Hello,

We fit out inspection systems for port operators. Our present customer wants a tethered underwater camera vehicle for quay walls, lock gates and outfalls, so that divers go down only where something is found. We expect to take 30 vehicles a year.

It must work at 150 m (IP68), in water up to 25 °C, and reach 1.8 m/s in still water with the tether slack. It must also climb, dive and move sideways along a wall. The forward view should swing at least 40 degrees left, right, up and down, with a second view astern. We need 6,000 lumens, from lamps that the site can replace with an ordinary wholesaler's part.

Two people carry it and a davit lifts it, so 65 kg is the limit. Its van rack takes 1,300 x 650 x 500 mm. If it snags, the crew hauls it back by the tether with up to 1,100 N, pulling astern.

Our surface set and tether deliver 300 V DC, 1,700 W at the vehicle, RS-485 commands and a video pair for each view. If commands stop, the vehicle must stop its drives and come up by itself. The pilot must be warned of water in any space that holds a motor or electronics. Propellers must be kept away from hands and tether.

Most work is in the sea, some in fresh-water locks, and the crew must be able to adjust for either on the quay. For each site we add up to two instruments, together weighing up to 1 kg in sea water, each needing 12 V, 2 W and RS-485. Fuses and boards must be changeable on the quay with hand tools, without remaking any cable joint.

We are aiming at 20,000 euros a vehicle, without tether and surface set.

Regards

**Design reasoning**

**What 150 m and 65 kg demand**

At 150 m the sea presses with 1,025 x 9.81 x 150 = 1.51 MPa. The vehicle must also displace about its own weight of water, so 65 kg caps its volume at about 63 litres. At 1.8 m/s, with an estimated drag area of 0.10 m², drag is 0.5 x 1,025 x 1.8² x 0.10 = 166 N. At the 57 kg that the design comes to, the handling loads are 560 N at the davit, 280 N from each of two carriers and 1,100 N at the tether.

**A hull that can be welded from pipe**

An aluminium hull would be strong enough, but every mount needs machining and sealing, and its coating must survive quay walls. At 30 a year and 20,000 euros I choose PVC pressure pipe. It needs no tooling, does not corrode, and frames and pods can be solvent-welded to it without screws through its wall.

The pipe is 225 x 16.6 mm. As a long tube with E = 3,000 MPa, it buckles at 7,000 x (16.6/208.4)³ = 3.5 MPa, 2.3 times the pressure. The next thinner wall, 13.4 mm, buckles at 1.8 MPa, which leaves too little for creep and ovality. A 250 pipe would add about 8 litres and take the vehicle just over 65 kg.

Two turned halves meet in a PVC coupling. An acrylic dome closes each end on a PVC seat with O-rings. At depth the sea holds each end on with 1.51 x π x 112² = 60 kN, so the screws only draw the ends home and hold them on deck.

**Going ahead, up and sideways with one thruster design**

Two stern thrusters would each need 83 N, hence a second, larger design. Four need 42 N each, and the same unit then serves at the bow: 180 a year, built of the same parts but for the propellers' hand. Pods behind the dome would make the vehicle about 1,400 mm long and block the rear camera, so they lie beside the hull.

For climbing and sideways motion, tunnels would cut through the pressure hull. Instead two bow thrusters are canted 30 degrees from upright. At 35 N each they lift with 2 x 35 x cos 30° = 61 N. They sit 95 mm ahead of the middle, and about 115 mm ahead of the centre of mass, so they also pitch the vehicle with about 7 N m. The upper and lower stern pairs, 136 mm apart, cancel that with about 51 N a pair.

Each thruster has a 36 V brushed motor, 0.42 N m at 5,000 rpm, driving a 72 mm propeller directly. Seals take an estimated 0.03 N m, which leaves 204 W at the propeller. The thrust at speed uses 42 x 1.8 = 76 W, so the propeller must be 37% efficient; with the grilles described below it must give 51 N, which takes 45%. Sea pressure on the 8 mm shaft (76 N) and about 60 N of thrust at rest load two 6900 bearings, whose static rating is over 1 kN.

Each motor has its own dry PVC tube, so a worn shaft seal floods one pod and not the electronics. Tubes and ducts are turned from PVC, and tail cones from aluminium, black anodised and with a zinc anode. Propellers and duct spiders are printed in nylon powder, because 90 propellers of each hand and 180 spiders a year do not pay for moulds.

The ducts guard only the sides of the propellers. With open ends, the blades would lie 13 mm inside the outlet, within reach of a finger. So two rings in each spider close the inlet, and a grille milled from 5 mm PVC and welded into the duct closes the outlet. Their slots are under 6 mm wide, for which ISO 13857 asks 10 mm to the blades; from the outer faces there are 13 mm. A push of 30 N midway along the widest ring gives 30 x 45 / 8 / 7.2 = 23 MPa, about half of what PVC and nylon bear. The bars have rounded edges, but in a stream of about 4.1 m/s they still take an estimated 0.5 x 1,025 x 4.1² x 0.0018 x 0.6 = 9 N from each thruster at full speed.

**Carrying, hauling and standing**

Three frames of 25 mm PVC plate hold the hull: cradles below, lugs above. The handle is a half-hard brass tube, 14 x 2.5 mm, held in the lugs. One carrier in the middle of a 394 mm bay gives 280 x 394 / 4 = 27.6 N m, or 123 MPa on 223 mm³, against a yield of about 310 MPa. A solid 13 mm rod is about as strong but adds 0.3 kg high up. The tube is screwed to the bow lug alone and slides in the others, so temperature does not strain the welds.

The tether eye is milled from bronze. Two M6 screws run through the stern lug into the hull's wall, so its weld does not hold the pull alone. The eye's centre is 61.5 mm above the hull and the screws are 18.5 mm from the lug's aft edge, so with no help from the weld the pull lifts each screw with 1,100 x 61.5 / 18.5 / 2 = 1.8 kN.

Two flooded PVC skids carry steel ballast low down. Twelve steel trim discs, three behind each skid cap, weigh 0.13 kg each in water. One nylon screw frees a cap with its discs.

**Light that the site can renew**

LEDs would save power but need drivers and special modules. The supply has room for 400 W, so I use four 24 V, 100 W halogen bulbs, two in series on each side. Each sits in its own aluminium body inside a vented shroud. The bezel unscrews with a pin spanner and the bulb pulls out. A 65 °C cut-out protects a lamp left on in air.

**Wires through the wall, and a rack that slides out**

External leads would need ten more wet connectors and would snag. Each pod and lamp instead has one potted penetrator straight through the hull, sealed at both ends. These are turned from stainless steel for the pods and from aluminium for the lamps.

Boards, fan and two isolating converters (36 V, 1,100 W and 48 V, 500 W) are carried by a folded aluminium tray fixed to the bow end. Loose plugs inside a closing hull would be pinched, so the fixed leads run aft to a blind-mate socket that the tray meets as it slides home. In front, two small servos turn the camera. Camera and a heavier lens need under 0.02 N m, against 0.12 N m rated.

**Order of building**

All PVC welding comes first, with two days' cure before any seal goes in. The outlet grilles are welded into their ducts on the bench. Then come penetrators, rail, eyes, connectors, skids, thrusters and lamps. The stern end is plugged to the hull's leads and drawn home, then the rack and bow end. The trim discs and caps go in last. For service, ten screws free the bow end and the rack follows.

**Check against the brief**

- Depth, IP68: met by calculation for hull and pod tubes (3.3 MPa to buckling; with half the stiffness lost to creep still 1.65 MPa, without counting the help of their stiff ends); domes, seals and welds to be tested under pressure.
- Speed: missed by calculation. Four times 42 N only just covers 166 N, and the grilles take about 9 N from each, which leaves 132 N, or about 1.6 m/s. For 1.8 m/s each propeller must give 51 N, at 45% efficiency, or the drag area must fall to 0.08 m². Which of the two, and how, is to be worked out in tests with the grilles on.
- Climbing, diving and sideways motion: to be tested. Sideways thrust is only about 15 N and heels the vehicle by roughly 15 degrees.
- Water at 25 °C: to be tested; the motor converter's heat sink should reach about 66 °C, below its 75 °C warning.
- Views: met, 45 degrees each way, and a fixed stern camera.
- Light: to be tested; 400 W at about 20 lm/W gives 8,000 lm. Bulb replacement: met for the work by hand; missed for supply by wholesalers, as the EU phased out GY6.35 halogen bulbs for general lighting in 2023. Socket, reflector, lamp voltage and the cut-outs, which are rated for 48 V and not for 2 x 28 = 56 V, must change to suit a bulb still in ordinary trade, such as a 24 V lorry headlamp bulb: at 28 V each, four give about 7,000 lm, but at the present 24 V only about 4,100. Its light in the lamp, heat and fit are to be worked out.
- Size: met, 1,168 x under 560 x 447 mm over the lifting eye. Mass: met by calculation, 57 kg.
- Carrying: met for the rail's strength; the lugs' welds are to be tested. Met for the grip: the 26.5 mm of finger room under the rail is too tight with gloves on, so each vehicle comes with two sewn hand loops of 25 mm webbing. They are passed round the rail and through themselves, one in the middle of each bay, and are taken off before each dive; they are red, so that none is forgotten. Davit lift and tether pull: to be tested, with the inserts' hold in PVC as the point to watch.
- Supply: met; the converters draw 1,600 / 0.96 = 1,670 W. The motors share 30 A, so all six cannot run at their full 7 A together. Commands and video: met; RS-485 and two video pairs take six of the eight ways of one connector.
- Lost commands: the drives stop after half a second. The rise is to be tested: of about 0.3 kg of lift at the surface, the squeezing of the hull at 150 m takes an estimated 0.2 kg, so it starts very slowly. The tether's weight and drag are not in this sum: the buyer must give them, and the lift needed must then be worked out. Each disc taken off adds 0.13 kg.
- Leak warning: met for the pods and for the hull between its bulkheads, with a probe in each pod and two in the hull. Met by calculation for the domes, which hold the cameras and servos: water there would first have to seep past a bulkhead or rise over its sill, so two 6 mm drains near the foot of each seat and bulkhead lead it to the hull probes. With the vehicle level, these warn at under 0.1 litre, far below the servos. The lamps have none.
- Propeller guarding: met by calculation. The ducts guard the sides, and slots under 6 mm at both ends keep fingers and tether off the blades. This costs thrust that the speed target cannot spare.
- Sea and fresh water: met by calculation, to be confirmed in a tank; fresh water takes about 1.4 kg of lift, and taking off the twelve discs gives back 12 x 0.13 = 1.6 kg.
- Instruments: 1 kg at sea is met by removing eight discs. In fresh water only about 0.5 kg of lift is left with no discs, so 1 + 0.3 - 0.5 = 0.8 kg is lacking. For such jobs the kit has two blocks of rigid PVC foam, 320 x 50 x 40 mm, of at most 250 kg/m³ and rated for 200 m. They are grooved to sit on the rail, one in each bay, and are strapped to it once the hand loops are off. They lift 2 x 0.59 x 0.75 = 0.89 kg: met by calculation, at about 2% more drag. Each port gives 12 V, 0.2 A and RS-485: met. The frames have no mounting holes for instruments, so each site needs its own clamps; whether that suits the buyer is still to be asked.
- Quay service: met; ten screws free the rack, its fuses sit in holders and its boards have plugs, so no cable joint is remade.
- Price: not costed; parts and hours must be added up before release. Stock pipe, one thruster design, brushed motors and the absence of moulds serve it.

The model below still shows the vehicle without the new bulb, and without the better propeller or lower drag that its speed needs. Both changes must be in before it is released, and the steel slugs matched to what they weigh in water, or the 0.3 kg of lift is soon used up. The grilles and drains add only about 5 g there, so for them the slugs stay as they are. The hand loops and foam blocks are not in the model yet either.

design.py (build123d, millimetres) builds the pieces and their assembly, and ends with product, the parts list, where each made piece names the folder of its shop programs. Its other words: bodies: what moves as one, the first standing still; joins: how the copies of a body hold; joints: a tree, each at 0 in the pose drawn; cables: drawn only; order: each copy with the way it comes from, and how far; show: about six seconds of the product at work; yearly: how many are made in a year; spec: the ratings, loads, sizes and flows of such a product; drives: what moves each axis; tools: tool points with their payload; balances: it walks, flies, swims or balances. Part 1 of 4:

FILE: design.py
"""Tethered camera vehicle for 150 m: a PVC pressure hull with two domes, six ducted thrusters, four lamps and two ballast skids.
The bow is -x, port is -y, and x = 0 is the middle of the hull."""
from math import acos, atan, ceil, copysign, cos, degrees, hypot, pi, radians, sin, sqrt, tan
from typing import NamedTuple

from build123d import *


# ---------------------------------------------------------------- sizes
PITCH = {2: 0.4, 2.5: 0.45, 3: 0.5, 4: 0.7, 5: 0.8, 6: 1.0, 8: 1.25}  # ISO 261 coarse
CORE = {2: 1.6, 2.5: 2.05, 3: 2.5, 4: 3.3, 5: 4.2, 6: 5.0, 8: 6.8}  # tap drills
BOND = 0.1  # play across a solvent-welded socket
SLIP = 0.1  # play across a spigot, taken off the shaft
PRINT_PLAY = 0.3  # play across a printed fit

# Hull: ISO 1452 pipe 225 x 16.6
AXIS_Z = 249
HULL_R, HULL_END = 112.5, 421
HULL_WALL, PIPE_WALL = 16.6, 18.5  # the pipe's wall may be as thick as the second; it is bored through to the first, so that every hull weighs the same
BORE_R = HULL_R - HULL_WALL
LAND_R = 112  # the pipe is turned true where the coupling and the rings fit
SEAL_R, SEAL_DEPTH = 97, 24  # bore for O-rings 188 x 3.53
BAND_R, BAND_HALF, BAND_GROOVE_R = 125, 32, 120
BAND_STOP = 4  # half width of the ring between the hull halves
CLOCK_PIN_R, CLOCK_PIN_L = 104, 60  # through that ring into both halves, so that the three frames line up

# Domes and their rings, measured from the middle of the hull
DOME_AT, DOME_R = 435, 108
DOME_FLANGE_R, DOME_FLANGE = 112, 7
RING_FROM, RING_TO = 407, 452
SEAT_FROM, SEAT_FACE, SEAT_TO, SEAT_BORE_R = 399, 431, 440.5, 80
HULL_ORING, HULL_GROOVE_R, HULL_GROOVE = (188, 3.53), 94.05, 4.8
HULL_ORINGS_AT = (405, 414, DOME_AT)
RING_HULL_SCREWS_AT, RING_SEAT_SCREWS_AT, RING_SINK = 414, 426, 10
KEYED = (45, 130, 230, 315)  # unevenly spaced, so that bulkhead, seat and ring go together one way only
DRAW_R, DRAW_ANGLES, DRAW_SEAT = 118.5, (-14, 14, -163, 163), 6  # screws into lug and cradle: they clock an end before its O-rings enter, and draw it home
JACK_ANGLES, JACK_THREAD = (0, 180), 12  # two of those screws, moved here, push the end off again
DOME_JACK_R, PRY_CHAMFER = 104.5, 2  # threads in the seat that push the dome off
DRAIN_R, DRAIN_D, DRAIN_ANGLES = 88, 6, (170, 190)  # through seat and bulkhead, so that water in a dome runs to the hull's flood probe; they pass the probe's lowest post

# Frames: a cradle below the hull and a lug above it
FRAME_PITCH, FRAME_T = 394, 25
LEG_LEAN, LEG_INNER_LEAN = 22, 35  # degrees from upright
FOOT_OUT, FOOT_IN, LEG_BOLT_LEAN = 25, 36, 22  # degrees round the skid from its top
ARCH_Z, ARCH_R = 106, 25
LUG_Z, LUG_BASE, LUG_TOP, LUG_R = 413, 49, 36, 22
RAIL_Z, RAIL_D = 395, 14
RAIL_WALL = 2.5  # a tube, so that it bears a carrier with little weight high up
RAIL_BUSH_D, RAIL_BUSH_PITCH, RAIL_BUSH_L, RAIL_BUSH_SINK, RAIL_THREAD_L = 10, 1, 10, 0.5, 13  # M10 x 1 bush in its fore end, which takes its screw
RAIL_DRAIN_D, RAIL_DRAIN_AT = 3, 50  # it is open aft, and floods and drains through a hole underneath, so far from its fore end
RAIL_SEAT, RAIL_FLOAT = 17, 3  # its depth in the bow lug, and how far it ends short of the stern lug's aft face
RAIL_WASHER = (6.4, 18, 1.6)  # ISO 7093 M6
EYE_SOCKET_D, EYE_SOCKET_L, EYE_SHANK = 18, 28, 10
LIFT_EYE = (40, 6, 14)  # ring across, wire, height of its centre
TETHER_EYE_R, TETHER_EYE_Z = 16, 10
TETHER_EYE_BORE, TETHER_EYE_T, TETHER_EYE_CHAMFER = 17, 8, 1
PAD_W, PAD_T = 36, 6  # the tether eye's foot, let into the stern lug
PAD_SCREW_Y, PAD_SCREW_FORE, PAD_SCREW_L = 12, 6, 60  # its screws pass the rail, on the side that the tether lifts
PAD_INSERT_D, PAD_INSERT_L, PAD_INSERT_SINK = 10, 10, 1.5  # their inserts in the hull's wall, and how far these lie under its crest

# Skids: ISO 1452 pipe 63 x 4.7, whose bore is 52.2 to 53.9; every bay has vents at its crown and drains below, and floods
SKID_L, SKID_R, SKID_Y, SKID_AFT = 1168, 31.5, 125, 9
SKID_WALL = 4.7
CAP_L, CAP_SCREW_FROM_TIP = 25, 36
CAP_SPIGOT, CAP_SPIGOT_R = 25, 26
VENT_D, VENT_FROM_SLUG = 8, 15
SLUG_R, BOW_SLUG_L, SLUG_L, SLUG_SEAT = 25, 164, 20, 9  # the long slugs at the bow balance the four stern motors
SLUG_ROD_R = 14  # thread for the rod that pushes a slug down the pipe and turns it
TRIM_R, TRIM_T, TRIM_DISCS, TRIM_ROD, TRIM_ROD_IN = 25, 10, 3, 55, 15  # discs on each cap
BRACKET_ANGLE, BRACKET_W, BRACKET_RISE, BRACKET_END = 45, 18, 15, 9

# Thrusters, measured along the shaft from the nose end of the tube: ISO 1452 pipe 90 x 6.7
POD_R, POD_L = 45, 156
POD_WALL, POD_BORE_R, POD_SEAL_R, POD_SPIGOT = 6.7, 38.5, 39, 10
POD_ORING, POD_GROOVE_R, POD_GROOVE = (73, 3), 36.6, 4
POD_PORT_AT, POD_KEY_R = 53, 42  # penetrator's hole and clocking dowel
NOSE_H, NOSE_FLAT_R, NOSE_ARC = 22, 7.5, 90
NOSE_HEAD_R, NOSE_HEAD = 7, 6
NOSE_BORE_R, NOSE_ORING, NOSE_ORING_AT, NOSE_SCREW_TIP = 4, (5, 2), -14, 21
CONE_FROM, NECK_FROM, NECK_TO = 160, 207, 219
NECK_R, HUB_R, HUB_EXIT_R = 11.5, 18, 13.5
ANODE_D, ANODE_T, ANODE_AT = 20, 5, 182  # let into the cone on the side toward the hull
DUCT_FROM, DUCT_TO, DUCT_BORE_R, DUCT_R, DUCT_LIP_R, DUCT_EXIT_R = 201, 249, 37.5, 46.5, 51, 43.5
DUCT_SCREWS_AT, DUCT_TURN = 213, 45
VANE_W, VANE_CHORD = 5.4, 11.5
GRILLE_RINGS, GRILLE_BAR, GRILLE_T, GRILLE_EDGE = (15.6, 23.2, 30.9), 2, 5, 0.8  # slots under 6 wide, whose outer faces lie 13 from the blades; the spider has the two larger rings
GRILLE_R, GRILLE_HUB, GRILLE_SPOKE = 39.5, (6, 9), (3, 4)  # seat in the duct's outlet; hub round the shaft's end; spokes, wide and deep
MOTOR_R, MOTOR_L, MOTOR_FACE, MOTOR_PILOT_R, MOTOR_SCREW_R = 25, 108, 141, 11, 19
MOTOR_TERMINALS_AT, MOTOR_TERMINALS_H, MOTOR_TERMINALS_L = 95, 8, 12  # degrees round the can, height and length
MOUNT_R, MOUNT_BORE_R = 37, 8.75
POST_R, POST_L, POST_ANGLES = 32, 120, (60, 180, 300)
BRIDGE_T, BRIDGE_ARM, BRIDGE_ROOT_R = 8, 11, 25
SHAFT_R, SHAFT_FROM, SHAFT_TO, COLLAR_R = 4, 157, 248.5, 6.5
JOURNAL_R, PROP_SEAT_R, SHAFT_TAPER, SHAFT_THREAD = 5, 3.5, (210, 213), 5  # the shaft steps down, so that no bearing or hole rubs over the seals' track or lips
COUPLING_R, COUPLING_FROM, COUPLING_TO, SET_SCREW_AT, DRIVE_PIN_AT = 8, 144.5, 165, 150.5, 162
BEARING_R, BEARING_W, BEARINGS_AT = 11, 6, (166, 180)  # 6900
LIP_SEAL_R, LIP_SEAL_W, LIP_SEALS_AT = 9, 5, (189, 199)  # 8 x 18 x 5, with grease between the two
GRIND_STOCK = 0.15
PROP_R, PROP_FROM, PROP_TO, PROP_CONE = 36, 220, 236, 4
PROP_PIN_AT, PROP_PIN_D, PROP_PITCH, PROP_PLAY = 222, 2.5, 68, 0.2
BLADE = ((7, 15, 3.2), (17, 25, 2.6), (27, 31, 2.0), (37, 32, 1.6))  # radius, chord, thickness
STERN_POD_AT, STERN_POD_OFFSET, STERN_POD_ANGLES = 279, 178, (67.5, -67.5, 112.5, -112.5)  # angles from the top, port first
BOW_POD_AT, BOW_POD_OFFSET, BOW_POD_CANT = 95, 165, 30
SADDLE_W, STERN_SADDLE = 44, (-27, 48)
BOW_SADDLE = (-35, 35)

# Penetrators, measured outward from the hull's crest: a body through the hull's wall and the saddle, and a stem in pod or lamp
FEED_R, FEED_L, FEED_FLANGE_R, FEED_FLANGE = 8, 20, 9, 3
FEED_ORING, FEED_ORING_AT, FEED_GROOVE = (13, 2), -8, 2.8
FEED_LEAD_R, FEED_LEAD_ANGLE = 8.8, 15  # the lead-in at the inner mouth of its hole in the hull, wider than the O-ring (ISO 3601-2); its edges are polished round
STEM_R, STEM_IN = 7, 6.7  # STEM_IN: how far it enters a pod's wall
STEM_ORING, STEM_ORING_FROM_TIP, STEM_GROOVE = (11.2, 1.8), 2.1, 2.4  # it passes the body's holes without touching them
STEM_LEAD_R, STEM_LEAD_ANGLE = 7.7, 20  # the lead-in of the stem's bore, wider than the O-ring
STEM_SPOT_D, POD_SPOT, LAMP_SPOT = 16.5, 0.8, 1.5  # spot faces, so that the lead-in is whole all round
LOCK_AT, LOCK_R, LOCK_W, LOCK_SCREW_L = 3.75, 5.5, 4.2, 16  # groove for the set screw that holds it
POT_R, POT_L, FEED_WAY_D = 4, 28, 5.5

# Lamps, measured aft from their fronts
LAMP_Y, LAMP_Z, LAMP_R, LAMP_L, LAMP_CAP = 148, 41, 28, 80, 19
LAMP_VENTS_AT, LAMP_VENT_ANGLES = (26, 46), (120, 180, 240)
LAMP_BRACKET, LAMP_WEB_Y, LAMP_BRACKET_HALF = (46, 81), 160, 50
LAMP_PORT_AT = 67
LAMP_LAND_R, LAMP_LAND_FROM, LAMP_THREAD, LAMP_NOSE = 24, 56, (44, 1.5), 12.5
BEZEL_R, BEZEL_L, BEZEL_EYE_R, BEZEL_RELIEF, SPANNER_R = 25.5, 22, 15, 3, 22.8
GLASS_R, GLASS_FROM, GLASS_TO, GLASS_ORING = 20, 3, 11, (34, 2)
REFLECTOR_R, REFLECTOR_TO, SOCKET_R, SOCKET_FROM, SOCKET_TO, SOCKET_SCREW_R = 15, 44, 11, 50, 60, 8
WELL_TO, CUT_OUT = 80, (15, 7, 4)  # room for the wires behind the socket, and the thermal cut-out on its floor

# Fittings on the bow hull, on spot faces
CONNECTORS_AT, CONNECTOR_ANGLES, CONNECTOR_H = 150, (-53, -36, 36, 53), 17
CONNECTOR_CAP_R, CONNECTOR_CAP = 12, (11, 41)
SPOT_D, SPOT_DEPTH, PORT_ORING, CONNECTOR_STEM, VACUUM_STEM = 20, 1, (13.5, 1.8), 26, 15.5
SADDLE_WASHER_R, SADDLE_WASHER_T = 12, 3.5

# Electronics rack; heights from the hull's axis
BULKHEAD_R, BULKHEAD_T, WINDOW_R, BULKHEAD_SCREW_R = 93, 4, 78, 86.5
BOW_SILL, STERN_SILL = -24, 28  # of the bulkheads' windows
SERVO_WAY = (50, -52, 6)  # y, z and radius of the way for the pan servo's lead
TRAY_T, TRAY_TOP, TRAY_HALF, TRAY_AFT, TRAY_FLANGES = 3, -15, 65, 340, (-375, 323)
BULKHEAD_AT = SEAT_FROM - BULKHEAD_T
RUNNER_T, RUNNER_HALF, RUNNER_TOP, RUNNER_FOOT, RUNNER_CORNER = 10, 54, -22, -79.5, 6
RIM_TOP, TAB_Y, TAB_W, TAB_SCREW_Z, TAB_END = 3, 45, 20, -34, -42
BOARD_T, BOARD_CORNER, BOARD_HOLE, STANDOFF_L = 1.6, 3, 3.2, 10
BOARD_Z = TRAY_TOP - TRAY_T + STANDOFF_L
DRIVER_SIZE, DRIVER_HOLES, DRIVERS_AT = (110, 100), (100, 90), (80, 212, -120)  # upper stern, lower stern and bow pair
CONTROL_SIZE, CONTROL_HOLES, CONTROL_AT = (160, 112), (150, 100), -260
FUSE_POST = Pos(-10, -50)  # backs the control board where its fuses are pushed in
FAN_AT, FAN_SIZE, FAN_T, FAN_BORE, FAN_HOLES = -20, 80, 25, 77, (71.5, 71.5)  # blows down through the tray into the heat sink
GUARD_WIRE, GUARD_RINGS = 1.6, (10, 17, 24, 31, 38)
SINK_L, SINK_H, SINK_BASE, SINK_FINS, FIN_T, FIN_PITCH = 200, 25, 3, 16, 1.5, 6  # between the tray and the motor converter
SENSOR_AT, SENSOR_L = (-90, -30), 8  # thermistor in the sink's base
CONVERTER_SIZE, LAMP_CONVERTER_AT, CONVERTER_HOLES, CONVERTER_SOCKET_L = (160, 90, 36), -245, (120, 60), 10
CONVERTER_SOCKETS = (((-22,), (32,)), ((32,), (-32, -16, 0, 16, 32)))  # y of the lamp and the motor converter's sockets, fore and aft
TRAY_WAY_D, TRAY_WAYS_AT, THIN_WAYS = 9, (-351, 146), (17, 44, -44)  # grommets for each converter's outputs, and for the leads of bow probe, pan servo and thermistor
DOCK_FROM, DOCK_FACE, DOCK_HALF, DOCK_TOP = 305, 348, 40, 20  # blind-mate connector between rack and stern bulkhead
DOCK_GAP = 4  # its end float each way; cold and depth close it by 1.7 at most, a hot deck opens it by 1.2, and the build takes 1.5 either way
DOCK_PIN_Y, DOCK_PIN_R, DOCK_PIN_L, DOCK_NOSE, DOCK_SCREW_Y, DOCK_SCREWS_AT = 32, 4, 26, (20, 24, 11), 22, 314  # the nose: long, half wide, half high
LOOM_R, LOOM_PITCH, CLIPS_AT, CLIP_R, CLIP_HALF, CLIP_W = 90.5, 5, (60, 270), 86, 14, 12  # the hull's leads lie along its sides, so many degrees apart
DESICCANT_AT, EARTH_AT = 212, (277, -30)
PROBE_R, PROBE_EYE_R, PROBE_HOLE, HULL_PROBE_Z, PROBE_STANDOFF = 37, 5, 4.3, -56, 10
PROBE_NOTCH, PROBE_PLUG_R = 8, 31.5  # the notch passes the pod's lead when the motor is drawn out

# Plugs on the boards: kind, x, y, angle. Supplies, loads and signals differ in their ways, and like plugs on a board carry their supply on like pins
PLUG_KINDS = {**{f"VH{ways}": (ways, 3.96, 8.5, 16.5) for ways in (2, 3, 4, 5)},
              **{f"XH{ways}": (ways, 2.5, 5.8, 9.8) for ways in (2, 3, 4, 5, 8, 9)}}  # JST: ways, pitch, depth, mated height
PLUG_DRILLS = {"VH": 1.7, "XH": 0.95}
PROBE_PLUGS = {ref: (kind, PROBE_PLUG_R * cos(radians(a)), PROBE_PLUG_R * sin(radians(a)), a + 90)
               for ref, kind, a in (("J1", "VH2", 28), ("J2", "VH2", 138), ("J3", "XH3", -32))}  # motor in, motor out, leak; each passes a penetrator's hole
DRIVER_PLUGS = {"J1": ("VH5", -2, -43, 0), "J2": ("VH4", -27, -10.5, 90), "J3": ("VH4", 27, -10.5, 90), "J4": ("XH9", 0, 45, 0)}
CONTROL_PLUGS = {
    "J1": ("VH3", -24, -48, 0), "J19": ("VH3", 56, -48, 0),  # 48 V and 36 V
    "J2": ("VH2", -60, -48, 0), "J3": ("VH2", -46, -48, 0), "J4": ("VH2", 2, -48, 0), "J5": ("VH2", 16, -48, 0),  # lamps
    "J6": ("XH9", 73, -30, 90), "J7": ("XH9", 73, 0, 90), "J8": ("XH9", 73, 30, 90),  # drivers
    "J9": ("XH3", -73, 36, 90), "J10": ("XH3", -73, 20, 90),  # pan and tilt
    "J11": ("XH5", -52, 50, 0), "J12": ("XH5", -34, 50, 0),  # cameras
    "J13": ("XH8", -11, 50, 0), "J14": ("XH4", 14, 50, 0), "J15": ("XH4", 30, 50, 0),  # tether and accessories
    "J16": ("XH3", 50, 50, 0), "J17": ("XH3", -73, -12, 90),  # the hull's flood probes, stern and bow
    "J18": ("XH2", -73, 4, 90), "J21": ("XH3", -73, -34, 90),  # fan and thermistor
}

# Camera mount, measured from the centre of the dome
SHEET_T, CAMERA_HALF, CAMERA_L, LENS_R, LENS_L, CAMERA_SCREW_Y = 2, 16, 20, 7, 18, 11
CARRIER_HALF, CARRIER_H, CARRIER_NOSE, CARRIER_HORN_TOP = 22, 7, 6, 20
YOKE_W, YOKE_BASE, YOKE_PIVOT_Y, YOKE_PIVOT_TOP, YOKE_SERVO_TOP = 22, -36, -24, 7.5, 31
SERVO_CASE, SERVO_W, SERVO_TOP, SERVO_H, SERVO_FLANGE, SERVO_SCREWS, HORN_SCREWS = (-7, 22), 13, 5.5, 30, 13.5, (-11, 26), (10, 16)
FOOT_HALF, FOOT_END, FOOT_SCREW_Y, FOOT_SCREW_Z, STERN_SHELF = 32, -69, 27, -62, -48
BUSH_R, PIVOT_R, CAMERA_WAY_D = 4, 2.5, 6
CAMERA_RANGE = 45


# ---------------------------------------------------------------- features that pieces share
class Drilling(NamedTuple):
    """One kind of hole. A tapped blind hole has its thread to depth, and its core runs on below."""
    d: float
    depth: float
    through: bool = False
    tapped: bool = False
    reamed: bool = False
    flat: bool = False
    sink: float = 0

    @property
    def core_depth(self):
        return self.depth + (round(2 * PITCH[self.d] + 0.5) if self.tapped and not self.through else 0)


def outline(*corners, plane=Plane.XZ):
    """A sketch through corners (u, v); (u, v, "C", size) is chamfered and (u, v, "R", size) rounded."""
    with BuildSketch(plane) as sketch:
        Polygon(*[corner[:2] for corner in corners], align=None)
        for u, v, *edge in corners:
            if edge:
                (chamfer if edge[0] == "C" else fillet)(sketch.vertices().sort_by_distance((u, v, 0))[0], edge[1])
    return sketch.sketch


def sleeve(r0, r1, z0, z1, mode=Mode.ADD):
    revolve(outline((r0, z0), (r1, z0), (r1, z1), (r0, z1)), Axis.Z, mode=mode)


def groove(r0, r1, middle, width):
    sleeve(r0, r1, middle - width / 2, middle + width / 2, Mode.SUBTRACT)


def block(x, y, z, mode=Mode.ADD):
    with Locations((sum(x) / 2, sum(y) / 2, sum(z) / 2)):
        Box(abs(x[1] - x[0]), abs(y[1] - y[0]), abs(z[1] - z[0]), mode=mode)


def hexagon(across, z0, z1, mode=Mode.ADD):
    with BuildSketch(Plane.XY.offset(z0)) as flats:
        RegularPolygon(across / 2, 6, major_radius=False)
    extrude(flats.sketch, z1 - z0, mode=mode)


def drill(*patterns):
    """Sinks each (places, Drilling) along -z of its places."""
    for places, hole in patterns:
        r, over = hole.d / 2, 2
        mouth = [(hole.sink / 2, over), (hole.sink / 2, 0), (r, r - hole.sink / 2)] if hole.sink else [(r, over)]
        floor = [(r, -hole.depth)]
        if hole.tapped and not hole.through:
            r = CORE[hole.d] / 2
            floor += [(r, -hole.depth), (r, -hole.core_depth)]
        point = 0 if hole.flat or hole.through else r * tan(radians(31))
        cutter = Solid.revolve(outline((0, over), *mouth, *floor, (0, -hole.core_depth - point)).face(), 360, Axis.Z)
        with Locations(*places):
            add(cutter, mode=Mode.SUBTRACT)


def frame(origin, z, x=None):
    return Plane(origin=origin, x_dir=x, z_dir=z).location


def radial(r, z, angle):
    """On a cylinder about z, looking outward, with x along the cylinder."""
    out = Vector(cos(radians(angle)), sin(radians(angle)), 0)
    return frame(out * r + Vector(0, 0, z), out, (0, 0, 1))


def circle_of(r, z, angles, up=1):
    """On a face square to z, looking along +z or -z."""
    return [frame((r * cos(radians(a)), r * sin(radians(a)), z), (0, 0, up), (1, 0, 0)) for a in angles]


def strip(points, thickness, plane):
    """The section of sheet that lies to the left of points, bent with an inside radius of one thickness."""
    path = [Vector(*p) for p in points]
    ways = [(b - a).normalized() for a, b in zip(path, path[1:])]
    left = [Vector(-w.Y, w.X) for w in ways]
    near, far = [points[0]], [tuple(path[0] + left[0] * thickness)[:2]]
    for p, a, b in zip(path[1:], left, left[1:]):
        inside = a.cross(b).Z > 0
        near.append((p.X, p.Y, "R", thickness * (2 if inside else 1)))
        far.append((*tuple(p + (a + b) * (thickness / (1 + a.dot(b))))[:2], "R", thickness * (1 if inside else 2)))
    return outline(*near, points[-1], tuple(path[-1] + left[-1] * thickness)[:2], *far[::-1], plane=plane)


CORNERS, CROSS = (45, 135, 225, 315), (0, 90, 180, 270)
FLIP = Rot(180, 0, 0)

# ---------------------------------------------------------------- hull
DOWEL_HOLE, DOWEL_SEAT = Drilling(6, 6.5), Drilling(5.95, 6.5, reamed=True)
RING_THREAD, INSERT_HOLE = Drilling(4, 9.5, tapped=True), Drilling(5, 9)
RING_HULL_SCREWS = [radial(BAND_R, RING_HULL_SCREWS_AT, a) for a in range(30, 360, 60)]
RING_SEAT_SCREWS = [radial(BAND_R, RING_SEAT_SCREWS_AT, a) for a in KEYED]
INSERTS = [p * Pos(0, 0, LAND_R - BAND_R) for p in RING_HULL_SCREWS]
FRAME_DOWELS = [radial(HULL_R, FRAME_PITCH, a) for a in (0, 180)]
BAND_DOWELS = [radial(BAND_GROOVE_R, 0, a) for a in (0, 180)]
LAMP_DOWELS = [radial(HULL_R, RING_TO - LAMP_PORT_AT, side * 90) for side in (-1, 1)]
STERN_FEEDS = [radial(HULL_R, STERN_POD_AT + POD_PORT_AT, a) for a in STERN_POD_ANGLES]
BOW_FEEDS = [radial(HULL_R, BOW_POD_AT, side * (90 + BOW_POD_CANT)) * Rot(0, 0, side * 90) for side in (-1, 1)]
LAMP_FEEDS = [radial(HULL_R, RING_TO - LAMP_PORT_AT, side * 90 - level * degrees(atan(LAMP_Z / LAMP_Y))) for side in (-1, 1) for level in (-1, 1)]
PORTS = [radial(HULL_R - SPOT_DEPTH, CONNECTORS_AT, a) for a in (*CONNECTOR_ANGLES, 180)]
HULL_HOLES = [(INSERTS, INSERT_HOLE), (FRAME_DOWELS, DOWEL_SEAT), (circle_of(CLOCK_PIN_R, BAND_STOP, [0], -1), Drilling(6.1, CLOCK_PIN_L / 2 - BAND_STOP + 1, sink=7.5))]
BOW_HULL_HOLES = [*HULL_HOLES, (LAMP_DOWELS, DOWEL_SEAT), ([p * Pos(0, 0, SPOT_DEPTH) for p in PORTS], Drilling(SPOT_D, SPOT_DEPTH, flat=True)),
                  (PORTS[:4], Drilling(12.2, HULL_WALL, through=True)), (PORTS[4:], Drilling(8, HULL_WALL, through=True, tapped=True))]
PAD_INSERTS = [frame((HULL_R - PAD_INSERT_SINK, y, FRAME_PITCH - PAD_SCREW_FORE), (1, 0, 0)) for y in (-PAD_SCREW_Y, PAD_SCREW_Y)]
PAD_INSERT_HOLES = ([p * Pos(0, 0, PAD_INSERT_SINK) for p in PAD_INSERTS], Drilling(PAD_INSERT_D - 1, PAD_INSERT_SINK + PAD_INSERT_L + 0.5, flat=True))  # blind, with 4.9 of wall left
SPIGOT_TO, LAND_FROM = BAND_HALF + 0.5, RING_FROM - 0.2
FEED_LEAD_L = (FEED_LEAD_R - FEED_R) / tan(radians(FEED_LEAD_ANGLE))


def feed_bores(places):
    """Reamed bores for the penetrators, along -z of the places. Each flares toward the inside of the hull, where its O-ring goes in."""
    through = -HULL_WALL - 1
    section = outline((0, 1), (FEED_R, 1), (FEED_R, FEED_LEAD_L - HULL_WALL), (FEED_LEAD_R + tan(radians(FEED_LEAD_ANGLE)), through), (0, through))
    with Locations(*places):
        add(Solid.revolve(section.face(), 360, Axis.Z), mode=Mode.SUBTRACT)


def hull_half(feeds, holes):
    with BuildPart() as hull:
        revolve(outline((BORE_R, BAND_STOP), (LAND_R, BAND_STOP, "C", 1), (LAND_R, SPIGOT_TO), (HULL_R, SPIGOT_TO), (HULL_R, LAND_FROM), (LAND_R, LAND_FROM),
                        (LAND_R, HULL_END, "C", 1), (SEAL_R + 1, HULL_END), (SEAL_R, HULL_END - 3), (SEAL_R, HULL_END - SEAL_DEPTH), (BORE_R, HULL_END - SEAL_DEPTH - 3)), Axis.Z)
        feed_bores(feeds)
        drill(*holes)
    return hull.part


def make_bow_hull():
    return hull_half(BOW_FEEDS + LAMP_FEEDS, BOW_HULL_HOLES)


def make_stern_hull():
    return hull_half(STERN_FEEDS, [*HULL_HOLES, PAD_INSERT_HOLES])


BAND_HOLES = [(BAND_DOWELS, DOWEL_SEAT), (circle_of(CLOCK_PIN_R, BAND_STOP, [0]), Drilling(5.95, 2 * BAND_STOP + 1, through=True, reamed=True))]


def make_hull_coupling():
    socket = LAND_R + BOND / 2
    with BuildPart() as band:
        revolve(outline((BORE_R, BAND_STOP, "C", 1), (socket, BAND_STOP), (socket, BAND_HALF, "C", 1), (BAND_R, BAND_HALF, "C", 1.5), (BAND_R, -BAND_HALF, "C", 1.5),
                        (socket, -BAND_HALF, "C", 1), (socket, -BAND_STOP), (BORE_R, -BAND_STOP, "C", 1)), Axis.Z)
        groove(BAND_GROOVE_R, BAND_R, 0, FRAME_T + 0.4)
        drill(*BAND_HOLES)
    return band.part


SEAT_R = LAND_R - 0.1
SEAT_HOLES = [([p * Pos(0, 0, SEAT_R - BAND_R) for p in RING_SEAT_SCREWS], RING_THREAD), (circle_of(BULKHEAD_SCREW_R, SEAT_FROM, KEYED, -1), Drilling(4, 13.5, tapped=True)),
              (circle_of(DOME_JACK_R, HULL_END, (90, 270), -1), Drilling(5, SEAT_FACE - HULL_END + 1, through=True, tapped=True)),
              (circle_of(DRAIN_R, SEAT_FROM, DRAIN_ANGLES, -1), Drilling(DRAIN_D, SEAT_TO - SEAT_FROM + 1, through=True))]


def make_dome_seat():  # of the hull's own PVC, so that the wet screws and the earthed rack meet no aluminium
    spigot = SEAL_R - 0.12
    with BuildPart() as seat:
        revolve(outline((SEAT_BORE_R, SEAT_FROM, "C", 1), (spigot, SEAT_FROM, "C", 1), (spigot, HULL_END), (SEAT_R, HULL_END, "C", PRY_CHAMFER), (SEAT_R, SEAT_FACE, "C", PRY_CHAMFER),
                        (spigot, SEAT_FACE), (spigot, SEAT_TO, "C", 1), (SEAT_BORE_R, SEAT_TO, "C", 1)), Axis.Z)
        for z in HULL_ORINGS_AT:
            groove(HULL_GROOVE_R, SEAL_R, z, HULL_GROOVE)
        drill(*SEAT_HOLES)
    return seat.part


RING_L = RING_TO - RING_FROM
DRAW_SCREWS = circle_of(DRAW_R, RING_TO - DRAW_SEAT, DRAW_ANGLES)
DRAW_HEADS = (circle_of(DRAW_R, RING_TO, DRAW_ANGLES), Drilling(9, DRAW_SEAT, flat=True))
RING_HOLES = [(RING_HULL_SCREWS + RING_SEAT_SCREWS, Drilling(4.5, BAND_R - LAND_R + 1, through=True, sink=RING_SINK)),
              DRAW_HEADS, (DRAW_SCREWS, Drilling(5.5, RING_L - DRAW_SEAT + 1, through=True)),
              (circle_of(DRAW_R, RING_TO, JACK_ANGLES), Drilling(5.5, RING_L - JACK_THREAD)),
              (circle_of(DRAW_R, RING_FROM, JACK_ANGLES, -1), Drilling(5, JACK_THREAD, through=True, tapped=True))]
RING_SCREW_SEAT = Pos(0, 0, (9 - RING_SINK) / 2)


def make_dome_ring():  # ring, dome and seat stay together, and come off the hull as one
    bore, lip, lip_from = LAND_R + 0.2, DOME_R + 0.5, SEAT_FACE + DOME_FLANGE
    with BuildPart() as ring:
        revolve(outline((bore, RING_FROM, "C", 1), (BAND_R, RING_FROM, "C", 1), (BAND_R, RING_TO, "C", 1.5), (lip, RING_TO, "C", 1), (lip, lip_from), (bore, lip_from)), Axis.Z)
        drill(*RING_HOLES)
    return ring.part


def make_dome():
    bore_to = SEAT_TO + 1
    inside = hypot(SEAL_R, bore_to - DOME_AT)
    with BuildPart() as dome:
        with Locations((0, 0, DOME_AT)):
            Sphere(DOME_R, arc_size1=0, align=(Align.CENTER, Align.CENTER, Align.MIN))
        sleeve(0, DOME_FLANGE_R, SEAT_FACE, SEAT_FACE + DOME_FLANGE)
        with BuildSketch(Plane.XZ):
            with BuildLine():
                Polyline((0, DOME_AT + inside), (0, SEAT_FACE), (SEAL_R + 0.5, SEAT_FACE), (SEAL_R, SEAT_FACE + 1.5), (SEAL_R, bore_to))
                RadiusArc((SEAL_R, bore_to), (0, DOME_AT + inside), -inside)
            make_face()
        revolve(axis=Axis.Z, mode=Mode.SUBTRACT)
    return dome.part


CONNECTOR_WASHER = Pos(0, 0, BORE_R - HULL_R + SPOT_DEPTH) * FLIP


def make_connector_washer():  # beds on the hull's bore, and gives the nut a flat seat
    with BuildPart() as washer:
        sleeve(6.3, SADDLE_WASHER_R, 0, SADDLE_WASHER_T)
        with Locations(frame((0, 0, BORE_R), (1, 0, 0), (0, 0, 1))):
            Cylinder(BORE_R, 4 * SADDLE_WASHER_R, mode=Mode.INTERSECT)
    return washer.part


STERN_GAP, BOW_GAP = STERN_POD_OFFSET - HULL_R - POD_R, BOW_POD_OFFSET - HULL_R - POD_R
LAMP_GAP = hypot(LAMP_Y, LAMP_Z) - HULL_R - LAMP_R
LONG_TIP, SHORT_TIP, FEED_END = STERN_GAP + STEM_IN, BOW_GAP + STEM_IN, -FEED_L - FEED_FLANGE


def penetrator(shoulder, tip):
    """It goes in from inside the hull, and comes out again with its lead. The sea presses the potting onto the step in its bore."""
    body, stem, lead = FEED_R - SLIP / 2, STEM_R - SLIP / 2, FEED_WAY_D / 2
    with BuildPart() as feed:
        revolve(outline((lead, FEED_END), (FEED_FLANGE_R, FEED_END, "C", 0.5), (FEED_FLANGE_R, -FEED_L), (body, -FEED_L), (body, shoulder, "C", 0.5), (stem, shoulder),
                        (stem, tip, "C", 0.3), (POT_R, tip), (POT_R, tip - POT_L), (lead, tip - POT_L)), Axis.Z)
        groove(FEED_ORING[0] / 2, FEED_R, FEED_ORING_AT, FEED_GROOVE)
        groove(LOCK_R, FEED_R, LOCK_AT, LOCK_W)
        groove(STEM_ORING[0] / 2, STEM_R, tip - STEM_ORING_FROM_TIP, STEM_GROOVE)
    return feed.part


def make_penetrator():  # for the stern pods
    return penetrator(STERN_GAP, LONG_TIP)


def make_short_penetrator():  # for the bow pods
    return penetrator(BOW_GAP, SHORT_TIP)


def make_lamp_penetrator():  # of the lamp body's own alloy, as is its set screw, so that the sea finds no couple at the lamp
    return penetrator(round(LAMP_GAP + LAMP_R - LAMP_LAND_R), LONG_TIP)


def lock_place(way, reach=LOCK_R + LOCK_SCREW_L):
    """On the axis of a penetrator's set screw, which comes from that way."""
    return frame(Vector(way) * reach + Vector(0, 0, LOCK_AT), way)


def lock_hole(reach):
    return Drilling(4, reach - LOCK_R, through=True, tapped=True)


def feed_way(depth):
    return Drilling(2 * FEED_R, depth, through=True, reamed=True, sink=2 * FEED_R + 1)


STEM_LEAD_L = (STEM_LEAD_R - STEM_R) / tan(radians(STEM_LEAD_ANGLE))


def stem_bore(place, spot, depth):
    """Spot face, lead-in and reamed bore for a stem's O-ring, along -z of the place."""
    section = outline((0, 0), (STEM_SPOT_D / 2, 0), (STEM_SPOT_D / 2, -spot), (STEM_LEAD_R, -spot), (STEM_R, -spot - STEM_LEAD_L), (STEM_R, -depth), (0, -depth))
    with Locations(place):
        add(Solid.revolve(section.face(), 360, Axis.Z), mode=Mode.SUBTRACT)


# ---------------------------------------------------------------- frames: x across, y up from the hull's axis
SKID_DROP = SKID_R - AXIS_Z
BRACKET_BEND = 90 - BRACKET_ANGLE - LEG_LEAN
BRACKET_KNEE = SKID_R * (sin(radians(BRACKET_ANGLE + LEG_LEAN)) - sin(radians(FOOT_OUT + LEG_LEAN))) / cos(radians(BRACKET_ANGLE + LEG_LEAN))
BRACKET_LEG_HOLE = Pos(-BRACKET_KNEE, 0, 0) * Rot(0, BRACKET_BEND, 0) * Pos(-BRACKET_RISE, 0, 0)


def on_skid(side, angle):
    """On a skid's surface, so many degrees outward from its top; x runs on round the skid."""
    s, c = sin(radians(angle)), cos(radians(angle))
    return frame((side * (SKID_Y + SKID_R * s), SKID_DROP + SKID_R * c, 0), (side * s, c, 0), (side * c, -s, 0))


def draw_threads(upper):
    angles = [90 - a for a in DRAW_ANGLES if (abs(a) < 90) == upper]
    return circle_of(DRAW_R, FRAME_T / 2, angles), Drilling(5, FRAME_T + 1, through=True, tapped=True)


LEG_BOLT_HOLES = ([on_skid(side, -LEG_BOLT_LEAN) * FLIP for side in (-1, 1)], Drilling(8, 22, tapped=True))
END_CRADLE_HOLES = [LEG_BOLT_HOLES, draw_threads(False), ([frame((0, -HULL_R, 0), (0, 1, 0))], DOWEL_HOLE),
                    ([on_skid(side, BRACKET_ANGLE) * BRACKET_LEG_HOLE for side in (-1, 1)], Drilling(6, 15.5, tapped=True))]
MIDDLE_CRADLE_HOLES = [LEG_BOLT_HOLES, ([frame((0, -BAND_GROOVE_R, 0), (0, 1, 0))], DOWEL_HOLE)]


def cradle(seat_r, holes):
    toe, heel, top, arch = on_skid(1, FOOT_OUT).position, on_skid(1, -FOOT_IN).position, -50, ARCH_Z - AXIS_Z
    shoulder = toe.X - (top - toe.Y) * tan(radians(LEG_LEAN))
    crown = heel.X - (arch - heel.Y) * tan(radians(LEG_INNER_LEAN))
    half = [(shoulder, top), (toe.X, toe.Y), (heel.X, heel.Y), (crown, arch, "R", ARCH_R)]
    blank = outline(*half, *[(-x, *rest) for x, *rest in half[::-1]], plane=Plane.XY)
    with BuildPart() as plate:
        with BuildSketch():
            add(blank)
            Circle(seat_r, mode=Mode.SUBTRACT)
            with Locations((-SKID_Y, SKID_DROP), (SKID_Y, SKID_DROP)):
                Circle(SKID_R, mode=Mode.SUBTRACT)
        extrude(amount=FRAME_T / 2, both=True)
        drill(*holes)
    return plate.part


def make_end_cradle():
    return cradle(HULL_R, END_CRADLE_HOLES)


def make_middle_cradle():
    return cradle(BAND_GROOVE_R, MIDDLE_CRADLE_HOLES)


RAIL_PLACE, RAIL_HOLE = Pos(0, RAIL_Z - AXIS_Z, FRAME_T / 2), Drilling(RAIL_D + SLIP, FRAME_T + 1, through=True, sink=RAIL_D + 1)
EYE_PLACE = frame((0, LUG_Z - AXIS_Z, 0), (0, 1, 0), (0, 0, 1))
PAD_SCREWS = [Pos(-PAD_SCREW_FORE, y, 0) for y in (-PAD_SCREW_Y, PAD_SCREW_Y)]
END_LUG_HOLES = [([frame((0, HULL_R, 0), (0, -1, 0))], DOWEL_HOLE), draw_threads(True)]
BOW_LUG_HOLES = [*END_LUG_HOLES, ([RAIL_PLACE], Drilling(RAIL_D + SLIP, RAIL_SEAT, flat=True)), ([RAIL_PLACE * Pos(0, 0, -RAIL_SEAT)], Drilling(6.6, FRAME_T - RAIL_SEAT + 1, through=True))]
STERN_LUG_HOLES = [*END_LUG_HOLES, ([RAIL_PLACE], RAIL_HOLE), ([EYE_PLACE * p * Pos(0, 0, -PAD_T) for p in PAD_SCREWS], Drilling(6.6, LUG_Z - AXIS_Z - HULL_R - PAD_T + 2, through=True))]
MIDDLE_LUG_HOLES = [([EYE_PLACE], Drilling(EYE_SOCKET_D, EYE_SOCKET_L + 0.5)), ([frame((0, BAND_GROOVE_R, 0), (0, -1, 0))], DOWEL_HOLE), ([RAIL_PLACE], RAIL_HOLE)]
NOTCH_W = PAD_W + 0.4


def lug(seat_r, holes, notched=False):
    base, top = sqrt(HULL_R**2 - LUG_BASE**2), LUG_Z - AXIS_Z
    blank = outline((LUG_BASE, base), (LUG_TOP, top, "R", LUG_R), (-LUG_TOP, top, "R", LUG_R), (-LUG_BASE, base), plane=Plane.XY)
    with BuildPart() as plate:
        with BuildSketch():
            add(blank)
            Circle(seat_r, mode=Mode.SUBTRACT)
        extrude(amount=FRAME_T / 2, both=True)
        if notched:
            block((-NOTCH_W / 2, NOTCH_W / 2), (top - PAD_T, top), (-FRAME_T / 2, FRAME_T / 2), Mode.SUBTRACT)
        drill(*holes)
    return plate.part


def make_bow_lug():
    return lug(HULL_R, BOW_LUG_HOLES)


def make_stern_lug():
    return lug(HULL_R, STERN_LUG_HOLES, notched=True)


def make_middle_lug():
    return lug(BAND_GROOVE_R, MIDDLE_LUG_HOLES)


PAD_HOLES = [(PAD_SCREWS, Drilling(6.6, PAD_T + 1, through=True))]


def make_tether_eye():
    """A pad eye. Its screws run through the lug into the hull's wall, and hold the tether's pull without the lug's weld."""
    half, rise = FRAME_T / 2, PAD_T + TETHER_EYE_Z
    flank = degrees(atan(rise / half) - acos(TETHER_EYE_R / hypot(half, rise)))  # tangent from the foot's ends to the ring
    with BuildPart() as eye:
        with BuildSketch(Plane.XZ):
            with BuildLine():
                ring = CenterArc((0, TETHER_EYE_Z), TETHER_EYE_R, -flank, 180 + 2 * flank)
                Polyline(ring @ 1, (-half, -PAD_T), (half, -PAD_T), ring @ 0)
            make_face()
            with Locations((0, TETHER_EYE_Z)):
                Circle(TETHER_EYE_BORE / 2, mode=Mode.SUBTRACT)
        extrude(amount=PAD_W / 2, both=True)
        for way in (-1, 1):
            block((-TETHER_EYE_R, TETHER_EYE_R), (way * TETHER_EYE_T / 2, way * PAD_W / 2), (0, 2 * TETHER_EYE_R), Mode.SUBTRACT)
        chamfer(eye.edges().filter_by(GeomType.CIRCLE).filter_by(lambda e: abs(e.radius - TETHER_EYE_BORE / 2) < 0.01), TETHER_EYE_CHAMFER)
        drill(*PAD_HOLES)
    return eye.part


RAIL_FROM, RAIL_TO = FRAME_T / 2 - FRAME_PITCH - RAIL_SEAT, FRAME_PITCH + FRAME_T / 2 - RAIL_FLOAT
RAIL_BORE, RAIL_CHAMFER = RAIL_D - 2 * RAIL_WALL, 0.3
RAIL_HOLES = [([radial(RAIL_D / 2, RAIL_FROM + RAIL_DRAIN_AT, 180)], Drilling(RAIL_DRAIN_D, RAIL_WALL + 1, through=True))]


def make_rail():  # one half-hard tube, screwed to the bow lug alone; it slides in the other two, so that warmth and depth strain no weld
    with BuildPart() as rail:
        sleeve(RAIL_BORE / 2, RAIL_D / 2, RAIL_FROM, RAIL_TO)
        sleeve(0, RAIL_BUSH_D / 2, RAIL_FROM, RAIL_FROM + RAIL_THREAD_L, Mode.SUBTRACT)
        ends = rail.edges().filter_by(GeomType.CIRCLE).group_by(Axis.Z)
        chamfer(ends[0] + ends[-1], RAIL_CHAMFER)
        drill(*RAIL_HOLES)
    return rail.part


EYE_SOCKET_R = (EYE_SOCKET_D - SLIP) / 2
EYE_SOCKET_HOLES = [([radial(EYE_SOCKET_R, RAIL_Z - LUG_Z, 0)], RAIL_HOLE._replace(depth=EYE_SOCKET_D + 1, sink=0)), ([Pos()], Drilling(8, EYE_SHANK + 3, through=True, tapped=True))]


def make_eye_socket():  # gives the lifting eye a metal thread, and hangs it on the rail
    with BuildPart() as socket:
        revolve(outline((0, -EYE_SOCKET_L), (EYE_SOCKET_R, -EYE_SOCKET_L, "C", 1), (EYE_SOCKET_R, 0, "C", 0.3), (0, 0)), Axis.Z)
        drill(*EYE_SOCKET_HOLES)
    return socket.part


# ---------------------------------------------------------------- skids: x up, z aft
SKID_FROM, SKID_TO = SKID_AFT - SKID_L / 2 + CAP_L, SKID_AFT + SKID_L / 2 - CAP_L
FRAMES_AT = (-FRAME_PITCH, 0, FRAME_PITCH)
SKID_ENDS = (Pos(0, 0, SKID_FROM) * FLIP, Pos(0, 0, SKID_TO))
CAP_SCREW = radial(SKID_R, CAP_L - CAP_SCREW_FROM_TIP, 0)
VENTS_AT = [*[z + way * (length / 2 + VENT_FROM_SLUG) for z, length in zip(FRAMES_AT, (BOW_SLUG_L, SLUG_L, SLUG_L)) for way in (-1, 1)],
            *[end + way * (CAP_SPIGOT + TRIM_T) for end, way in ((SKID_FROM, 1), (SKID_TO, -1))]]


def skid_holes(out):
    wall = SKID_WALL + 2
    return [([radial(SKID_R, z, -out * LEG_BOLT_LEAN) for z in FRAMES_AT], Drilling(9, wall, through=True)),
            ([radial(SKID_R, z, 180 - out * LEG_BOLT_LEAN) for z in FRAMES_AT], Drilling(14, wall, through=True)),
            ([radial(SKID_R, z, a) for z in VENTS_AT for a in (0, 180 - out * LEG_BOLT_LEAN)], Drilling(VENT_D, wall, through=True)),
            ([radial(SKID_R, z, out * BRACKET_ANGLE) for z in FRAMES_AT[::2]], Drilling(6.6, wall, through=True)),
            ([end * CAP_SCREW for end in SKID_ENDS], Drilling(8.5, wall, through=True))]


def skid(out):
    with BuildPart() as tube:
        sleeve(SKID_R - SKID_WALL, SKID_R, SKID_FROM, SKID_TO)
        drill(*skid_holes(out))
    return tube.part


def make_port_skid():
    return skid(1)


def make_starboard_skid():
    return skid(-1)


TRIM_FACE = Pos(0, 0, -CAP_SPIGOT) * FLIP
TRIM_TOP = TRIM_FACE * Pos(0, 0, TRIM_DISCS * TRIM_T)
CAP_HOLES = [([CAP_SCREW * Pos(0, 0, CAP_SPIGOT_R - SKID_R)], Drilling(8, 17, tapped=True)), ([TRIM_FACE], Drilling(6, TRIM_ROD_IN + 1.5, tapped=True))]


def make_skid_cap():  # one screw frees it, and the trim discs come out with it
    with BuildPart() as cap:
        revolve(outline((0, -CAP_SPIGOT), (CAP_SPIGOT_R, -CAP_SPIGOT, "C", 1), (CAP_SPIGOT_R, 0), (SKID_R, 0, "C", 0.5), (SKID_R, CAP_L, "R", CAP_L - 1), (0, CAP_L)), Axis.Z)
        drill(*CAP_HOLES)
    return cap.part


TRIM_HOLES = [([Pos(0, 0, TRIM_T)], Drilling(6.6, TRIM_T + 1, through=True))]

def make_trim_disc():  # all twelve go to sea; most come off for fresh water or for a payload
    with BuildPart() as disc:
        sleeve(0, TRIM_R, 0, TRIM_T)
        drill(*TRIM_HOLES)
    return disc.part


SLUG_LIFT = SKID_R - SKID_WALL - SLUG_R  # its bolt draws it against the wall
SLUG_BOLT = radial(SLUG_R - SLUG_SEAT, 0, 180)
SLUG_HEAD = ([radial(SLUG_R, 0, 180)], Drilling(14, SLUG_SEAT, flat=True))
SLUG_BRACKET_ANGLE = LEG_BOLT_LEAN + BRACKET_ANGLE


def slug_holes(length):
    bracket = Pos(-SLUG_LIFT, 0, 0) * radial(SLUG_R + SLUG_LIFT * cos(radians(SLUG_BRACKET_ANGLE)), 0, SLUG_BRACKET_ANGLE)
    return [SLUG_HEAD, ([SLUG_BOLT], Drilling(9, 2 * SLUG_R - SLUG_SEAT + 1, through=True)), ([bracket], Drilling(6, 12, tapped=True)),
            ([place for way in (-1, 1) for place in circle_of(SLUG_ROD_R, way * length / 2, [270], way)], Drilling(6, 6, tapped=True))]


def slug(length):
    """The slugs bring the vehicle near the weight of the water that it displaces, and keep it level and upright."""
    with BuildPart() as weight:
        Cylinder(SLUG_R, length)
        drill(*slug_holes(length))
    return weight.part


def make_ballast_slug():
    return slug(SLUG_L)


def make_bow_ballast_slug():
    return slug(BOW_SLUG_L)


BRACKET_SCREWS = [Pos(0, 0, SHEET_T), BRACKET_LEG_HOLE * Pos(0, 0, SHEET_T)]


def make_skid_bracket():
    top = (BRACKET_LEG_HOLE * Pos(-BRACKET_END, 0, 0)).position
    with BuildPart() as bracket:
        extrude(strip([(top.X, top.Z), (-BRACKET_KNEE, 0), (BRACKET_END, 0)], SHEET_T, Plane.XZ), BRACKET_W / 2, both=True)
        ends = bracket.edges().filter_by(GeomType.LINE).filter_by(lambda e: abs(e.length - SHEET_T) < 0.01).sort_by(Axis.X)
        fillet([*ends[:2], *ends[-2:]], 4)
        drill((BRACKET_SCREWS, Drilling(6.6, SHEET_T + 1, through=True)))
    return bracket.part


# ---------------------------------------------------------------- thruster: z along the shaft, x toward the hull
SPIGOT_R = POD_SEAL_R - SLIP / 2
TAIL_FACE = POD_L - POD_SPIGOT
POD_ORINGS_AT = (POD_SPIGOT / 2, POD_L - POD_SPIGOT / 2)
POST_FOOT = MOTOR_FACE - POST_L
BRIDGE_FROM = POST_FOOT - BOARD_T - BRIDGE_T
POD_STEM_BORE = (radial(POD_R, POD_PORT_AT, 0), POD_SPOT, POD_WALL + 2)
TUBE_HOLES = [(circle_of(POD_KEY_R, POD_L, (0, DUCT_TURN)), Drilling(2.2, 4.5))]


def make_pod_tube():
    land = POD_SPIGOT + 2
    with BuildPart() as tube:
        revolve(outline((POD_SEAL_R + 0.6, 0), (POD_R, 0, "C", 0.5), (POD_R, POD_L, "C", 0.5), (POD_SEAL_R + 0.6, POD_L), (POD_SEAL_R, POD_L - 2), (POD_SEAL_R, POD_L - land),
                        (POD_BORE_R, POD_L - land - 2), (POD_BORE_R, land + 2), (POD_SEAL_R, land), (POD_SEAL_R, 2)), Axis.Z)
        stem_bore(*POD_STEM_BORE)
        drill(*TUBE_HOLES)
    return tube.part


def make_nose_cap():
    with BuildPart() as nose:
        with BuildSketch(Plane.XZ):
            with BuildLine():
                Polyline((NOSE_FLAT_R, -NOSE_H), (NOSE_BORE_R + 0.5, -NOSE_H), (NOSE_BORE_R, 1.5 - NOSE_H), (NOSE_BORE_R, POD_SPIGOT), (SPIGOT_R - 1, POD_SPIGOT),
                         (SPIGOT_R, POD_SPIGOT - 1), (SPIGOT_R, 0), (POD_R, 0), (POD_R, -2))
                RadiusArc((POD_R, -2), (NOSE_FLAT_R, -NOSE_H), NOSE_ARC)
            make_face()
        revolve(axis=Axis.Z)
        groove(POD_GROOVE_R, POD_R, POD_ORINGS_AT[0], POD_GROOVE)
    return nose.part


NOSE_SLOT = (1.6, 2.5)  # wide, deep


def make_nose_screw():  # draws nose and tail cone against the tube; opened for the vacuum test
    shank, top = NOSE_BORE_R - SLIP / 2, -NOSE_H - NOSE_HEAD
    with BuildPart() as screw:
        revolve(outline((0, top), (NOSE_HEAD_R, top, "C", 1), (NOSE_HEAD_R, -NOSE_H), (shank, -NOSE_H), (shank, 6, "C", 0.7), (3, 6), (3, NOSE_SCREW_TIP, "C", 0.7), (0, NOSE_SCREW_TIP)), Axis.Z)
        groove(NOSE_ORING[0] / 2, NOSE_BORE_R, NOSE_ORING_AT, 2.8)
        groove(2.3, 3, 7.25, 2.5)
        block((-NOSE_HEAD_R, NOSE_HEAD_R), (-NOSE_SLOT[0] / 2, NOSE_SLOT[0] / 2), (top, top + NOSE_SLOT[1]), Mode.SUBTRACT)
    return screw.part


CONE_SLOPE, ANODE_TURN = degrees(atan((POD_R - HUB_R) / (NECK_FROM - CONE_FROM))), -DUCT_TURN / 2
ANODE = radial(POD_R - (ANODE_AT - CONE_FROM) * tan(radians(CONE_SLOPE)), ANODE_AT, ANODE_TURN) * Rot(0, CONE_SLOPE, 0)
ANODE_SEAT = Drilling(ANODE_D + 0.5, ANODE_T, flat=True)
# On four pods the cone is turned with its duct, and the posts stand in its second set of holes
TAIL_HOLES = [(circle_of(POST_R, TAIL_FACE, [a - turn for a in POST_ANGLES for turn in (0, DUCT_TURN)], -1), Drilling(4, 11, tapped=True)),
              (circle_of(POD_KEY_R, POD_L, [0], -1), Drilling(1.98, 4.5, reamed=True)),
              ([radial(NECK_R, DUCT_SCREWS_AT, a) for a in CROSS], Drilling(3, NECK_R - SHAFT_R, through=True, tapped=True)),
              ([ANODE], ANODE_SEAT), ([ANODE * Pos(0, 0, -ANODE_T)], Drilling(4, 8.5, tapped=True))]
LIP_SEAL_FLOOR = LIP_SEALS_AT[1] + LIP_SEAL_W


def make_tail_cone():  # its anode takes the current that shaft, nut and brass cone draw through the bearings
    way = SHAFT_R + 1
    with BuildPart() as cone:
        revolve(outline((BEARING_R, TAIL_FACE, "C", 0.7), (SPIGOT_R, TAIL_FACE, "C", 1), (SPIGOT_R, POD_L), (POD_R, POD_L), (POD_R, CONE_FROM), (HUB_R, NECK_FROM), (NECK_R, NECK_FROM),
                        (NECK_R, NECK_TO, "C", 0.7), (way, NECK_TO), (way, LIP_SEAL_FLOOR), (LIP_SEAL_R, LIP_SEAL_FLOOR), (LIP_SEAL_R, LIP_SEALS_AT[0], "C", 0.4),
                        (BEARING_R, LIP_SEALS_AT[0])), Axis.Z)
        groove(POD_GROOVE_R, POD_SEAL_R, POD_ORINGS_AT[1], POD_GROOVE)
        drill(*TAIL_HOLES)
    return cone.part


MOTOR_SCREWS = circle_of(MOTOR_SCREW_R, TAIL_FACE, CORNERS)
MOUNT_HOLES = [(MOTOR_SCREWS, Drilling(4.5, 6, through=True, sink=9)), (circle_of(POST_R, TAIL_FACE, POST_ANGLES), Drilling(4.5, 6, through=True))]


def make_motor_mount():  # its nose holds the bearings in
    nose, recess = BEARING_R - 0.03, MOTOR_PILOT_R + 0.03
    with BuildPart() as mount:
        revolve(outline((recess, MOTOR_FACE, "C", 0.4), (MOUNT_R, MOTOR_FACE, "C", 0.5), (MOUNT_R, TAIL_FACE, "C", 0.5), (nose, TAIL_FACE), (nose, BEARINGS_AT[0], "C", 0.5),
                        (MOUNT_BORE_R, BEARINGS_AT[0]), (MOUNT_BORE_R, MOTOR_FACE + 2.3), (recess, MOTOR_FACE + 2.3)), Axis.Z)
        drill(*MOUNT_HOLES)
    return mount.part


BRIDGE_HOLES = [([Pos(0, 0, BRIDGE_T)], Drilling(6, BRIDGE_T + 1, through=True, tapped=True)), (circle_of(POST_R, 0, POST_ANGLES, -1), Drilling(4.5, BRIDGE_T + 1, through=True, sink=9))]


def make_bridge():
    with BuildPart() as bridge:
        with BuildSketch() as star:
            for angle in POST_ANGLES:
                with Locations(Rot(0, 0, angle) * Pos(POST_R / 2, 0)):
                    SlotCenterToCenter(POST_R, BRIDGE_ARM)
            fillet(star.vertices().filter_by(lambda v: Vector(v).length < BRIDGE_ARM), BRIDGE_ROOT_R)
        extrude(amount=BRIDGE_T)
        drill(*BRIDGE_HOLES)
    return bridge.part


SET_SCREW = radial(COUPLING_R, SET_SCREW_AT, 0)
COUPLING_HOLES = [([SET_SCREW], Drilling(3, COUPLING_R - 2, through=True, tapped=True))]
COUPLING_STEP = SHAFT_FROM - 0.5
DRIVE_SLOT = (3.4, COUPLING_TO - DRIVE_PIN_AT + 2.5)  # wide, deep


def make_shaft_coupling():  # fast on the motor, and free round the propeller shaft, which it drives by the pin alone
    bore, free = SHAFT_R + 0.025, SHAFT_R + 0.25
    with BuildPart() as coupling:
        revolve(outline((bore, COUPLING_FROM, "C", 0.4), (COUPLING_R, COUPLING_FROM, "C", 0.5), (COUPLING_R, COUPLING_TO, "C", 0.5), (free, COUPLING_TO, "C", 0.4),
                        (free, COUPLING_STEP), (bore, COUPLING_STEP)), Axis.Z)
        block((-DRIVE_SLOT[0] / 2, DRIVE_SLOT[0] / 2), (-COUPLING_R, COUPLING_R), (COUPLING_TO - DRIVE_SLOT[1], COUPLING_TO), Mode.SUBTRACT)
        drill(*COUPLING_HOLES)
    return coupling.part


COLLAR = (BEARINGS_AT[0] + BEARING_W, BEARINGS_AT[1])
JOURNALS = ((BEARINGS_AT[0] - 0.5, COLLAR[0]), (COLLAR[1], COLLAR[1] + BEARING_W))
SHAFT_HOLES = [([radial(r, z, 90)], Drilling(d - 0.02, 2 * r + 1, through=True, reamed=True)) for r, z, d in ((SHAFT_R, DRIVE_PIN_AT, 3), (PROP_SEAT_R, PROP_PIN_AT, PROP_PIN_D))]
SHAFT_SHOULDER = PROP_TO  # takes the nut's pull, so that the nylon hub does not
